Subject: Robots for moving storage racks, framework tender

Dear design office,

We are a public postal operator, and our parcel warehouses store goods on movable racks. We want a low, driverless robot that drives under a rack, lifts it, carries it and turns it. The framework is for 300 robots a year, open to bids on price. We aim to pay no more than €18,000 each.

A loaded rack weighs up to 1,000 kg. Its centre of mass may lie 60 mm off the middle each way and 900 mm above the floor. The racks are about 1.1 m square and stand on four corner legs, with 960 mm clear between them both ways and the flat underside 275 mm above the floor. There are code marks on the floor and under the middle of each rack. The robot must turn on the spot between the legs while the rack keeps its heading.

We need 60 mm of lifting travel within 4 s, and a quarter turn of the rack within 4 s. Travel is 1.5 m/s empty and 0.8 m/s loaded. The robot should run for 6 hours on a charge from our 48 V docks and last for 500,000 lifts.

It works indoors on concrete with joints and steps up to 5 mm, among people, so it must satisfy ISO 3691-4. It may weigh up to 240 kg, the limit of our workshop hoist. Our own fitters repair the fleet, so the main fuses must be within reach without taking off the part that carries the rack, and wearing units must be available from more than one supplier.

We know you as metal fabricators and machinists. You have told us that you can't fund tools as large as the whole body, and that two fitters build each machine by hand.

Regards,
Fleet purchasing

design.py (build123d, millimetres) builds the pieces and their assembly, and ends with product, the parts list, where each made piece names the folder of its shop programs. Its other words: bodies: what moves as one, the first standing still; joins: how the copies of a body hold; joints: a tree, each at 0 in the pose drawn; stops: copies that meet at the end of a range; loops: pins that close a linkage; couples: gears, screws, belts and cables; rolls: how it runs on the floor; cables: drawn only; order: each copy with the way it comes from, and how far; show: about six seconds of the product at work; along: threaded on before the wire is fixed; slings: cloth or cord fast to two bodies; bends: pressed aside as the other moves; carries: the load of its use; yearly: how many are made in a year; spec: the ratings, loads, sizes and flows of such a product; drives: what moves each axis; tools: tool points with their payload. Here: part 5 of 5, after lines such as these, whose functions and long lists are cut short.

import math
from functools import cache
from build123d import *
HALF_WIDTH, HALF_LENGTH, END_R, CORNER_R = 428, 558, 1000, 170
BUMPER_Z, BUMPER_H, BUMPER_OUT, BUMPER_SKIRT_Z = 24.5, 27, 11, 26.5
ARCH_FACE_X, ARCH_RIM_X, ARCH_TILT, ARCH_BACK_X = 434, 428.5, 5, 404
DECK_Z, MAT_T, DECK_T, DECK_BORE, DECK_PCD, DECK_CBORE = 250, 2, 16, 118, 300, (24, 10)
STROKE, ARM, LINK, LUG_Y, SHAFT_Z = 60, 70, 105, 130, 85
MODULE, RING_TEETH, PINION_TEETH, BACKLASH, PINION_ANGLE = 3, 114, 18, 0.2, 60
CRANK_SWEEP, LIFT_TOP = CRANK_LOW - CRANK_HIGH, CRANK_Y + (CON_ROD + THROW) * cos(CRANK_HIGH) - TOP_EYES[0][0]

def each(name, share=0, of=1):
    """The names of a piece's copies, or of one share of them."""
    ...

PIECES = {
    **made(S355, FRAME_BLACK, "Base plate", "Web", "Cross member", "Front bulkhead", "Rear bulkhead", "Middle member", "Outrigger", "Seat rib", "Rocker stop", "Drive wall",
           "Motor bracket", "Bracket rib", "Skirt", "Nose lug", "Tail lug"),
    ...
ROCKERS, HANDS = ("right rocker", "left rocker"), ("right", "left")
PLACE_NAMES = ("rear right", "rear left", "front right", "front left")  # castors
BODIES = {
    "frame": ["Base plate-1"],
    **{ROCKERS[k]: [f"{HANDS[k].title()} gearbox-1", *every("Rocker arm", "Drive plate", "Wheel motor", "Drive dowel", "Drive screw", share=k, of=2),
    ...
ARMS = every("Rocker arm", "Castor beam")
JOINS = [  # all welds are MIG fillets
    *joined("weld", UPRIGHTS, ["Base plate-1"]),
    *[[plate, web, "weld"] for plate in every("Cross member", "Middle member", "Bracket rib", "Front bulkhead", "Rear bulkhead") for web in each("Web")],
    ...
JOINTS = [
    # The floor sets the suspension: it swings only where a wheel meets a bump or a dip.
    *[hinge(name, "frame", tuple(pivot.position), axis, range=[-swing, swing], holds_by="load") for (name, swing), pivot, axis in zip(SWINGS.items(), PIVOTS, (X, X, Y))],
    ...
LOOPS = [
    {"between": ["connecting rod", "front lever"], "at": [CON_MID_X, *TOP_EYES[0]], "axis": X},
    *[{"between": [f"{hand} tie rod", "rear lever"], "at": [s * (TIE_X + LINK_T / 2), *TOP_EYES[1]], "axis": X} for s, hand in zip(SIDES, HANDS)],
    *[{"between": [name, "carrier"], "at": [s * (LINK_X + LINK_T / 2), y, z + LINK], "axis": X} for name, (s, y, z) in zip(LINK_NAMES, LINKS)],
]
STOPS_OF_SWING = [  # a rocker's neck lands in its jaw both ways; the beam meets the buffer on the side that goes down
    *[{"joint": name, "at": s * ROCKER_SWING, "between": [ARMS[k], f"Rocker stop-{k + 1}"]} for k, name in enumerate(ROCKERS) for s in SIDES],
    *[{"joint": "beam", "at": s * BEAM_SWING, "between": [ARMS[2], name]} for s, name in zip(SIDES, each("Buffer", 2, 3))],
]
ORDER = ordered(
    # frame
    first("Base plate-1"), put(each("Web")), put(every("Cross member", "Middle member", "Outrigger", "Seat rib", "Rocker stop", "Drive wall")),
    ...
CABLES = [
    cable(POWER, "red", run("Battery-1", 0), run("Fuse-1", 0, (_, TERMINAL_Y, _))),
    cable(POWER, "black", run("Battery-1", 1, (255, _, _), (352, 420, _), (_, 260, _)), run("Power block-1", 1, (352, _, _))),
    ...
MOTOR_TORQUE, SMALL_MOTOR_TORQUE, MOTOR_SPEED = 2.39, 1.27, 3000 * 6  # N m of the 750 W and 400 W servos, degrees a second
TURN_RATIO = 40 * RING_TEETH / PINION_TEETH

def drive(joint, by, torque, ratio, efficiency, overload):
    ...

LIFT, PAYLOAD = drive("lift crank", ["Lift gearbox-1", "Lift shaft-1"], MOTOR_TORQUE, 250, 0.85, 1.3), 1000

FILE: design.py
product = {
    "name": "Low-profile lift-and-rotate warehouse robot",
    "yearly": 300,
    "pieces": PIECES,
    "bodies": BODIES,
    "joins": JOINS,
    "joints": JOINTS,
    "loops": LOOPS,
    "stops": STOPS_OF_SWING,
    "bends": [[name, ARMS[k // 2]] for k, name in enumerate(each("Buffer")[:4])],
    "slings": [["Bellows-1", "frame", "carrier"]],
    "couples": [{"follows": "pinion", "drive": "deck turn", "ratio": -RING_TEETH / PINION_TEETH, "between": ["Pinion-1", "Toothed ring-1"]}],
    "rolls": {"along": [0, -1, 0], "wheels": [*([f"{hand} wheel", f"Tyre-{k + 1}"] for k, hand in enumerate(HANDS)),
                                              *([f"{name} castor", f"Castor wheel-{k + 1}"] for k, name in enumerate(PLACE_NAMES))]},
    "drives": [*(drive(f"{hand} wheel", [f"{hand.title()} gearbox-1", f"Wheel flange-{k + 1}"], MOTOR_TORQUE, 16, 0.92, 3) for k, hand in enumerate(HANDS)),
               LIFT, drive("deck turn", ["Turn gearbox-1", "Turn shaft-1"], SMALL_MOTOR_TORQUE, TURN_RATIO, 0.85, 2)],
    "tools": [{"on": "Deck-1", "at": [0, 0, DECK_Z], "payload_kg": PAYLOAD}],
    "carries": [{"on": ["Deck-1"], "newtons": PAYLOAD * 9.81}],
    "cables": CABLES,
    "order": ORDER,
    "show": [{"move": {"roll": 500}, "seconds": 1}, {"move": {"lift crank": CRANK_SWEEP}, "seconds": 2.6}, {"move": {"deck turn": 90, "roll": 0}, "seconds": 1.4},
             {"move": {"lift crank": 0}, "seconds": 2.6}],
    "spec": {"grams": 185000,
             "size": [2 * ARCH_FACE_X, 2 * (HALF_LENGTH + BUMPER_OUT), DECK_Z], "volts": 48, "run_hours": 6,
             "work": [{"drive": "lift crank", "by": "motor", "out": "lift", "travel": STROKE, "newtons": PAYLOAD * 9.81, "rated": LIFT["rated"] * 1000}]},
}
